**Kick-off memo: wooden chessboard for home play**

Customers who own a good set of chessmen keep asking us for a board worthy of it. We will make a rigid, one-piece wooden chessboard, 60 a year, in batches of about ten.

**Play**
- 8 x 8 squares, with a light square at each player's right hand.
- The men are the customer's own. The king's base is 36 to 38 mm, and should cover 75 to 80% of the square's width.
- Men slide across the board, so steps in the top must be 0.2 mm at most when it leaves us.

**Looks**
- One colour of square carries a fine geometric ornament. It must survive a later refinishing that takes 0.5 mm off the top.
- No fastenings in sight from above or from the sides.

**Size and mass**
- To suit small tables: no more than 500 x 500 mm, and 35 mm high.
- No more than 4 kg, as it is put away after play.

**Use**
- A player leans on it with one hand, 200 N, anywhere, even at the very edge. It must bend less than 1 mm and must not tip.
- People pick it up by one side. Nothing may loosen.
- It must not scratch a polished table, and it is wiped with a damp cloth.

**Environment**
- Living rooms, dry in winter and damp in summer. The moisture content of timber there swings by about 4 points a year. Joints must stay closed, and the playing field must not bow by more than 1 mm.

**Who makes it**
We are a small joinery with the trade's usual equipment: lathes, steam bending, a veneer press, saws, planers, sanders, a CNC router, a laser cutter and a finishing room. Timber, sheet material, metalwork, hardware and moulded parts can be bought in.

# The design

**What the brief comes down to**

- *Square.* A 36 mm base at 75% or more allows at most 48 mm; a 38 mm base at 80% or less needs at least 47.5 mm. I take 48 mm, so the field is 384 mm.
- *Wood movement.* Walnut moves about 1.1% across the grain over 4 points of moisture. Over 384 mm that is 4.2 mm.
- *Loads.* 200 N from a hand at the middle, on a side or at the edge; and the board's own weight, about 35 N, hanging from one side.

**Holding 384 mm of wood still**

1. **Thin tiles on a plywood backer.** A field of solid squares in a fixed frame would push its corners apart by the 4.2 mm above. A loose field in a frame would need an open gap. Tiles 3 mm thick, glued all over to birch plywood, are held by the plywood, and 2.5 mm is left after refinishing.

2. **An 18 mm backer.** A 25 mm sheet adds 0.15 m² x 7 mm x 680 kg/m³ = 0.7 kg, giving 4.2 kg: too heavy. A 12 mm sheet is stiff enough for the hand, but bows roughly (18/12)² = 2.25 times as much under the tiles' pull. 18 mm is also the sheet that the light squares use.

3. **A balancing layer.** Tiles on one face only would bend the panel with the seasons. Six leaves of 3 mm walnut go under the backer, 388 mm long and 64.7 mm wide, with their grain parallel to the dark tiles'.

**An ornament that goes all the way down**

4. **Plywood on edge.** Printing or engraving is sanded away at refinishing, and a 0.6 mm veneer inlay would have 0.1 mm left. The cut edge of 13-ply birch already has stripes, because long grain and end grain alternate and the end grain takes more oil. Four mitred pieces round a dark core turn the stripes into concentric squares, through the full 3 mm.

5. **One stick instead of 32 small frames.** Made singly, the light squares need 256 tiny glue joints a board. I glue four long bevelled strips round a square walnut rod, with 8 long joints, and slice the stick into 32 tiles. The rod then shows end grain, which oils darker than the dark squares.

6. **The rod takes up the sheet's tolerance.** The stick is glued at 48.4 mm and skimmed by 0.2 mm a face to 48. With an 18 mm sheet the core is 48.4 - 36 = 12.4 mm and each segment 17.8 mm deep. Sheets of 17.5 to 18.7 mm need a rod of 13.4 to 11 mm.

7. **Plain dark squares.** They are face-grain walnut, 48 x 48 x 3 mm, and leave the ornament to the light ones.

**Where the field meets the frame**

8. **A pale maple line.** Half of the outer squares are walnut and would merge with a walnut frame. The line also absorbs error: the panel is routed to 388.8 mm whatever the field measures, so a field of 383.2 to 385.3 mm only changes the strips from 2.8 to 1.75 mm. Nominally they are 2.4 mm.

9. **A tongue in a groove.** Edging glued to a plain panel edge would hang on its glue alone when the board is picked up. Here the backer has a tongue 10 mm thick that enters each rail by 8 mm and bears on wood. It is rebated on both faces, so the sheet's thickness does not affect the fit.

10. **The mitres close first.** The frame's opening is 389 mm. That leaves 0.1 mm a side at the visible line, 0.5 mm at the hidden lower shoulders and 1 mm between tongue and groove floor.

**A frame to grip and lean on**

11. **Walnut rails, 31 x 30 mm.** The overall size is 389 + 2 x 31 = 451 mm. The height is made up of 3 mm of tile, 18 mm of backer and a 9 mm recess, of which the balancing layer fills 3. The groove leaves a 12.9 mm lip below, 6.9 mm above and 22 mm of solid wood outside. The top edge and upright corners have a 4 mm radius; the lower edge has a 1 mm chamfer.

12. **Hidden splines.** Screws or keys across the corners would show. Each mitre gets a 4 mm plywood spline in a stopped slot, which stays 4.7 mm inside the rail's outer face.

13. **Feet near the corners.** Felt pads, 12.7 mm across and 1.5 mm thick, sit on the mitres, centred 15.5 mm inside the outer faces.

**Making 60 a year**

No mould or die pays at this volume.

- *Dark tiles:* crosscut against a stop from resawn strip, all to one width.
- *Light tiles:* ripped, glued, skimmed and sliced as a stick. This needs straight cuts only, and a sheet without voids. All tiles are sawn at 3.3 mm and levelled later.
- *Border strips:* sawn 4 mm wide, mitred to the glued field, then routed on the panel.
- *Backer:* sawn oversize and routed after the field is on, measured from the field's middle.
- *Rails:* planed 0.3 mm over height, mitred on the saw, then grooved, slotted and rounded on the router.
- *Balancing leaves:* resawn and crosscut.
- *Splines:* laser-cut; the charred edge is hidden.
- *Bought:* self-adhesive felt pads.

**Order of assembly**

1. Condition the timber, measure the sheet, and glue and slice the stick.
2. Glue the tiles to the backer one at a time, row by row from the middle, the first against two fences. Light tiles touch each other only at corners, so they cannot be laid as a set.
3. Glue the border strips round the field and level the face on the drum sander; a planer would tear the mixed grain.
4. Rout the border and tongue, turn the panel over and rout the lower rebate. Glue on the balancing leaves.
5. Glue the rails into two L-shaped halves, each with its spline. Close them on the tongue from opposite corners, with the last two splines between them.
6. Sand the rails flush, oil both faces and stick on the feet.

**Check against the brief**

| Target | Verdict |
|---|---|
| 8 x 8, light at the right | Met for both players |
| King's base 75 to 80% of the square | Met at the nominal 48 mm: 75% at 36 mm, with no margin, and 79% at 38 mm |
| Steps 0.2 mm at most | To be tested; it depends on the final sanding |
| Ornament survives 0.5 mm | Met: 2.5 mm remains |
| No visible fastenings | Met |
| 500 x 500 x 35 mm | Met: 451 x 451 x 31.5 mm, on its feet |
| 4 kg | Met: 3.5 kg |
| Bends under 1 mm | Met by calculation: about 0.2 mm at the middle, panel and rails together. The worst place is a rail's middle: 200 x 420³ / (48 x 11,000 x 67,000) = 0.4 mm |
| Does not tip | Met: 200 N x 15.5 mm = 3.1 N·m, against 35 N x 210 mm = 7.4 N·m |
| Picked up by one side | Strength met by calculation: 35 N x 195 mm = 6.8 N·m, about 1 MPa in the tongue and, across the grain, in the groove's lips; the weaker of the two, walnut across the grain, bears about 4.8 MPa. Whether the joints stay tight over the years is to be tested |
| Spares the table | Felt feet; to be tested. A hand on one corner puts 200 N / 127 mm² = 1.6 MPa on its pad |
| Damp cloth | Oiled on both faces; to be tested |
| Joints closed, bow under 1 mm | To be tested. I estimate 0.55 mm along the dark tiles' grain, for the panel without its frame |

**Trade-offs I accept, and one still to settle**

- The balancing layer matches the walnut, not the light tiles, which cause the remaining bow. Refinishing thins only the top and upsets the balance a little.
- Each rail widens by about 31 x 1.1% = 0.3 mm in a year, which works the mitres. This is the one still to settle: the stress it puts on glue and spline must be worked out before release, and the rails made narrower if it is too high.
- Tight visible joints need tile widths within 0.1 mm and mitres within 0.1 degree. That is finer than our saw is normally checked to, so the stops must be set on test pieces.
- The first tile and the first leaf have no seat on the backer and rely on fences or marks. A border strip is easily laid the wrong way round.
- Tongue and splines have 0.2 mm of play in height and no lead-in, so the frame needs care at glue-up.

design.py (build123d, millimetres) builds the pieces and their assembly, and ends with product, the parts list, where each made piece names the folder of its shop programs.

FILE: design.py
"""Chessboard: walnut and patterned plywood tiles on a plywood backer, in a mitred walnut frame."""
from build123d import *


# Playing field
RANKS = 8
SQUARE = 48                 # suits a king with a base of 36 to 38
FIELD = RANKS * SQUARE
TILE_T = 3                  # thin, so that the backer holds the walnut still
BORDER = 2.5                # the pale line, from the field to the frame

# Light squares: slices of one glued stick, four plywood strips round a walnut rod
PLY = 18                    # the sheet as measured, 17.5 to 18.7
SIZING = 0.2                # comes off each face of the glued stick
STICK = SQUARE + 2 * SIZING
CORE = STICK - 2 * PLY      # the rod takes up the sheet's tolerance and the sizing stock
SEGMENT_D = PLY - SIZING

# Frame
OPENING = FIELD + 2 * BORDER
RAIL_W = 31
RAIL_H = 30
OVERALL = OPENING + 2 * RAIL_W
EDGE_R = 4                  # top edge and upright corners
EASE = 1                    # chamfer on the lower edge

# Panel: backer, field and border strips, routed to size after gluing, with a tongue in the rails' grooves
FIT = 0.2                   # between glued faces, both sides together
PLAY = 0.5                  # a side, on hidden edges that must not hold the mitres open
PANEL = OPENING - FIT       # over the border strips and the backer's upper shoulders
STRIP_W = (PANEL - FIELD) / 2       # what the router leaves of a strip, so it takes up the field's tolerance
UNDERSIDE = OPENING - 2 * PLAY      # over the lower shoulders and the balancing layer
BACKER_T = 18
TONGUE_L = 8                # into each rail
TONGUE_T = 10
BACKER = OPENING + 2 * TONGUE_L
GROOVE_D = TONGUE_L + 1     # the mitres close before the tongue bottoms
GROOVE_W = TONGUE_T + FIT
RECESS = RAIL_H - TILE_T - BACKER_T     # from the rail's underside to the backer's
GROOVE_Z = RECESS + BACKER_T / 2        # middle of tongue, groove and spline
LEAVES = 6                  # of the balancing layer
LEAF_W = UNDERSIDE / LEAVES

# Splines, concealed in the mitres
SPLINE_T = 4
SPLINE_AT = 17              # from the rails' inner faces
SLOT_R = 12.5               # radius of the slot cutter
SLOT_D = 8                  # into each rail
SLOT_W = SPLINE_T + FIT

# Felt feet
FOOT_D = 12.7
FOOT_T = 1.5


def mitred(inside, width):
    """Outline of one side of a square frame, from the middle of its inner edge."""
    half = inside / 2
    return [(-half, 0), (-half - width, -width), (half + width, -width), (half, 0)]


def sides(inside, z):
    """Places of the four sides round a square: front, right, back, left."""
    return [Rot(0, 0, angle) * Pos(0, -inside / 2, z) for angle in (0, 90, 180, 270)]


def on_mitre(inset):
    """A place on a rail's right-hand mitre, with x along the joint and y out of the rail."""
    return Pos(OPENING / 2 + inset, -inset) * Rot(0, 0, -45)


SLOT_CENTRE = (on_mitre(SPLINE_AT) * Pos(0, SLOT_R - SLOT_D)).position


def make_dark_tile():
    """Face-grain walnut, grain along x."""
    with BuildPart() as tile:
        with BuildSketch():
            Rectangle(SQUARE, SQUARE)
        extrude(amount=TILE_T)
    return tile.part


def make_tile_segment():
    """A quarter of a light square: the plies stand on edge, parallel to its long side."""
    with BuildPart() as segment:
        with BuildSketch():
            Polygon(*mitred(CORE, SEGMENT_D), align=None)
        extrude(amount=TILE_T)
    return segment.part


def make_tile_core():
    """End-grain walnut in the middle of a light square."""
    with BuildPart() as core:
        with BuildSketch():
            Rectangle(CORE, CORE)
        extrude(amount=TILE_T)
    return core.part


def make_border_strip():
    with BuildPart() as strip:
        with BuildSketch():
            Polygon(*mitred(FIELD, STRIP_W), align=None)
        extrude(amount=TILE_T)
    return strip.part


def make_frame_rail():
    with BuildPart() as rail:
        with BuildSketch():
            Rectangle(OVERALL, RAIL_W, align=(Align.CENTER, Align.MAX))
        extrude(amount=RAIL_H)
        # Rounded top edge and corners, eased lower edge
        fillet(rail.edges().filter_by_position(Axis.Y, -RAIL_W, 0, (True, False))
               .filter_by_position(Axis.Z, EASE, RAIL_H), EDGE_R)
        chamfer(rail.edges().group_by(Axis.Z)[0].sort_by(Axis.Y)[:-1], EASE)
        # Mitres
        with BuildSketch():
            Polygon(*mitred(OPENING, RAIL_W), align=None)
        extrude(amount=RAIL_H, mode=Mode.INTERSECT)
        # Groove for the backer's tongue
        with BuildSketch(Plane.XY.offset(GROOVE_Z)):
            Rectangle(OVERALL, GROOVE_D, align=(Align.CENTER, Align.MAX))
        extrude(amount=GROOVE_W / 2, both=True, mode=Mode.SUBTRACT)
        # A spline slot in each mitre
        with BuildSketch(Plane.XY.offset(GROOVE_Z)):
            with Locations(SLOT_CENTRE, (-SLOT_CENTRE.X, SLOT_CENTRE.Y)):
                Circle(SLOT_R)
        extrude(amount=SLOT_W / 2, both=True, mode=Mode.SUBTRACT)
    return rail.part


def make_backer():
    # Plywood, rebated on both faces, so that the sheet's thickness doesn't decide the tongue's
    with BuildPart() as backer:
        with BuildSketch():
            Rectangle(UNDERSIDE, UNDERSIDE)
        extrude(amount=BACKER_T / 2)
        with BuildSketch(Plane.XY.offset(BACKER_T)):
            Rectangle(PANEL, PANEL)
        extrude(amount=-BACKER_T / 2)
        with BuildSketch(Plane.XY.offset(BACKER_T / 2)):
            Rectangle(BACKER, BACKER)
        extrude(amount=TONGUE_T / 2, both=True)
    return backer.part


def make_balancing_layer():
    # One leaf under the backer: the dark tiles' wood, thickness and grain, so that it pulls as they do
    with BuildPart() as leaf:
        with BuildSketch():
            Rectangle(UNDERSIDE, LEAF_W)
        extrude(amount=TILE_T)
    return leaf.part


def make_mitre_spline():
    # A small biscuit, bounded by the arcs of its two slots
    with BuildPart() as spline:
        with BuildSketch():
            with Locations((0, SLOT_R - SLOT_D)):
                Circle(SLOT_R - PLAY)
            with Locations((0, SLOT_D - SLOT_R)):
                Circle(SLOT_R - PLAY, mode=Mode.INTERSECT)
        extrude(amount=SPLINE_T / 2, both=True)
    return spline.part


def make_foot():
    # Bought felt pad under each corner
    with BuildPart() as foot:
        with BuildSketch():
            Circle(FOOT_D / 2)
        extrude(amount=-FOOT_T)
    return foot.part


if __name__ == "__main__":
    backer_z = FOOT_T + RECESS
    tile_z = backer_z + BACKER_T
    rails = sides(OPENING, FOOT_T)
    leaves = [Pos(0, (n + 0.5) * LEAF_W - UNDERSIDE / 2, backer_z - TILE_T) for n in range(LEAVES)]
    # Row by row from the front, with a light square at the player's right hand
    dark, light = [], []
    for rank in range(RANKS):
        for file in range(RANKS):
            place = Pos((file + 0.5) * SQUARE - FIELD / 2, (rank + 0.5) * SQUARE - FIELD / 2, tile_z)
            (light if (rank + file) % 2 else dark).append(place)

    dark_tile, segment, core = make_dark_tile(), make_tile_segment(), make_tile_core()
    strip, rail, spline, foot = make_border_strip(), make_frame_rail(), make_mitre_spline(), make_foot()
    leaf = make_balancing_layer()
    assembly = Compound(children=[
        Pos(0, 0, backer_z) * make_backer(),  # Backer-1
        *[place * leaf for place in leaves],  # Balancing layer
        *[place * dark_tile for place in dark],  # Dark tile
        *[place * core for place in light],  # Tile core
        *[place * side * segment for place in light for side in sides(CORE, 0)],  # Tile segment
        *[side * strip for side in sides(FIELD, tile_z)],  # Border strip
        *[side * rail for side in rails],  # Frame rail
        *[side * on_mitre(SPLINE_AT) * Pos(0, 0, GROOVE_Z) * spline for side in rails],  # Mitre spline
        *[side * on_mitre(RAIL_W / 2) * foot for side in rails],  # Foot
    ])

    def put(way, *copies):
        return {"put": list(copies), "from": way, "travel": 40}

    def edge(rank, file, side):
        """The copy that forms one side of a square."""
        n = (rank * RANKS + file) // 2
        return f"Tile segment-{4 * n + side + 1}" if (rank + file) % 2 else f"Dark tile-{n + 1}"

    FRONT, RIGHT, BACK, LEFT = range(4)
    UP, DOWN = [0, 0, 1], [0, 0, -1]
    OUTWARD = [0, -1, 0], [1, 0, 0], [0, 1, 0], [-1, 0, 0]
    tiles = range(1, len(light) + 1)

    # The stick is glued once: its rod is all the cores, and each strip is one segment of every light tile
    rod = [f"Tile core-{n}" for n in tiles]
    strips = [[f"Tile segment-{4 * n - 3 + side}" for n in tiles] for side in range(4)]
    glued = [pair for side in range(4) for other in (rod, strips[side - 1]) for pair in zip(strips[side], other)]

    # Each slice of the cured stick is one light tile; its share of the glue-up stands as a group
    order = [{"group": f"light tile {n}", "steps": [{"put": [centre]}, *map(put, OUTWARD, quarters)]}
             for n, centre, *quarters in zip(tiles, rod, *strips)]

    # Every square is glued to the backer and its neighbours, and the outer ones to the border
    darks = [f"Dark tile-{n}" for n in tiles]
    glued += [(piece, "Backer-1") for pieces in (darks, rod, *strips) for piece in pieces]
    for i in range(RANKS):
        for j in range(RANKS - 1):
            glued += [(edge(i, j, RIGHT), edge(i, j + 1, LEFT)), (edge(j, i, BACK), edge(j + 1, i, FRONT))]
        rim = edge(0, i, FRONT), edge(i, RANKS - 1, RIGHT), edge(RANKS - 1, i, BACK), edge(i, 0, LEFT)
        glued += [(piece, f"Border strip-{n}") for n, piece in enumerate(rim, 1)]

    # Light and dark tiles are glued on the oversize backer one at a time, rank by rank from the middle:
    # the first against two fences at right angles, the others against those already laid
    order.append({"put": ["Backer-1"]})
    for rank in sorted(range(RANKS), key=lambda r: abs(r - (RANKS - 1) / 2)):
        for file in range(RANKS):
            n = (rank * RANKS + file) // 2 + 1
            order.append(put(UP, f"@light tile {n}" if (rank + file) % 2 else f"Dark tile-{n}"))
    order += [put(UP, "Border strip-1", "Border strip-3"), put(UP, "Border strip-2", "Border strip-4")]

    # The panel is levelled, and its border and tongue are routed from the field's middle; then it is balanced
    layer = [f"Balancing layer-{n + 1}" for n in range(LEAVES)]
    glued += [*zip(layer, layer[1:]), *[(piece, "Backer-1") for piece in layer]]
    order += [put(DOWN, piece) for piece in layer]

    # Frame: two L-shaped halves close on the tongue from opposite corners
    for n in range(1, 5):
        pair = f"Frame rail-{n}", f"Frame rail-{n % 4 + 1}"
        glued += [pair, (pair[0], "Backer-1")]
        glued += [(f"Border strip-{n}", other) for other in (pair[0], "Backer-1", f"Border strip-{n % 4 + 1}")]
        glued += [(piece, side) for piece in (f"Mitre spline-{n}", f"Foot-{n}") for side in pair]
    order += [
        {"group": "near half", "steps": [
            {"put": ["Frame rail-1"]}, put([1, 1, 0], "Mitre spline-1"), put([1, 1, 0], "Frame rail-2")]},
        {"group": "far half", "steps": [
            {"put": ["Frame rail-3"]}, put([-1, -1, 0], "Mitre spline-3"), put([-1, -1, 0], "Frame rail-4")]},
        put([1, -1, 0], "@near half"),
        put([-1, 1, 0], "Mitre spline-2", "Mitre spline-4"),
        put([-1, 1, 0], "@far half"),
        # The rails are sanded flush with the field and their edge is blended; the board is oiled, and the feet go on
        put(DOWN, "Foot-1", "Foot-2", "Foot-3", "Foot-4"),
    ]

    product = {
        "name": "Walnut and plywood chessboard",
        "yearly": 60,
        "pieces": {
            "Backer": {"folder": "backer", "material": "plywood", "finish": "plywood"},
            "Balancing layer": {"folder": "balancing_layer", "material": "walnut", "finish": "walnut"},
            "Dark tile": {"folder": "dark_tile", "material": "walnut", "finish": "walnut"},
            # The core is the same walnut, darker because its end grain takes more oil
            "Tile core": {"folder": "tile_core", "material": "walnut", "finish": "dark walnut"},
            "Tile segment": {"folder": "tile_segment", "material": "plywood", "finish": "plywood"},
            "Border strip": {"folder": "border_strip", "material": "maple", "finish": "maple"},
            "Frame rail": {"folder": "frame_rail", "material": "walnut", "finish": "walnut"},
            "Mitre spline": {"folder": "mitre_spline", "material": "plywood", "finish": "plywood"},
            "Foot": {"bought": f"self-adhesive felt pad {FOOT_D} x {FOOT_T}", "material": "felt",
                     "finish": "brown felt", "grams": 0.1},
        },
        "bodies": {"board": []},
        "joins": [[a, b, "glue"] for a, b in glued],  # PVA; the feet have their own adhesive
        "order": order,
        "carries": [{"on": ["Dark tile-19"], "newtons": 200}],  # a hand that leans on the middle
        "spec": {"size": [OVERALL, OVERALL, FOOT_T + RAIL_H], "grams": 3500},
    }
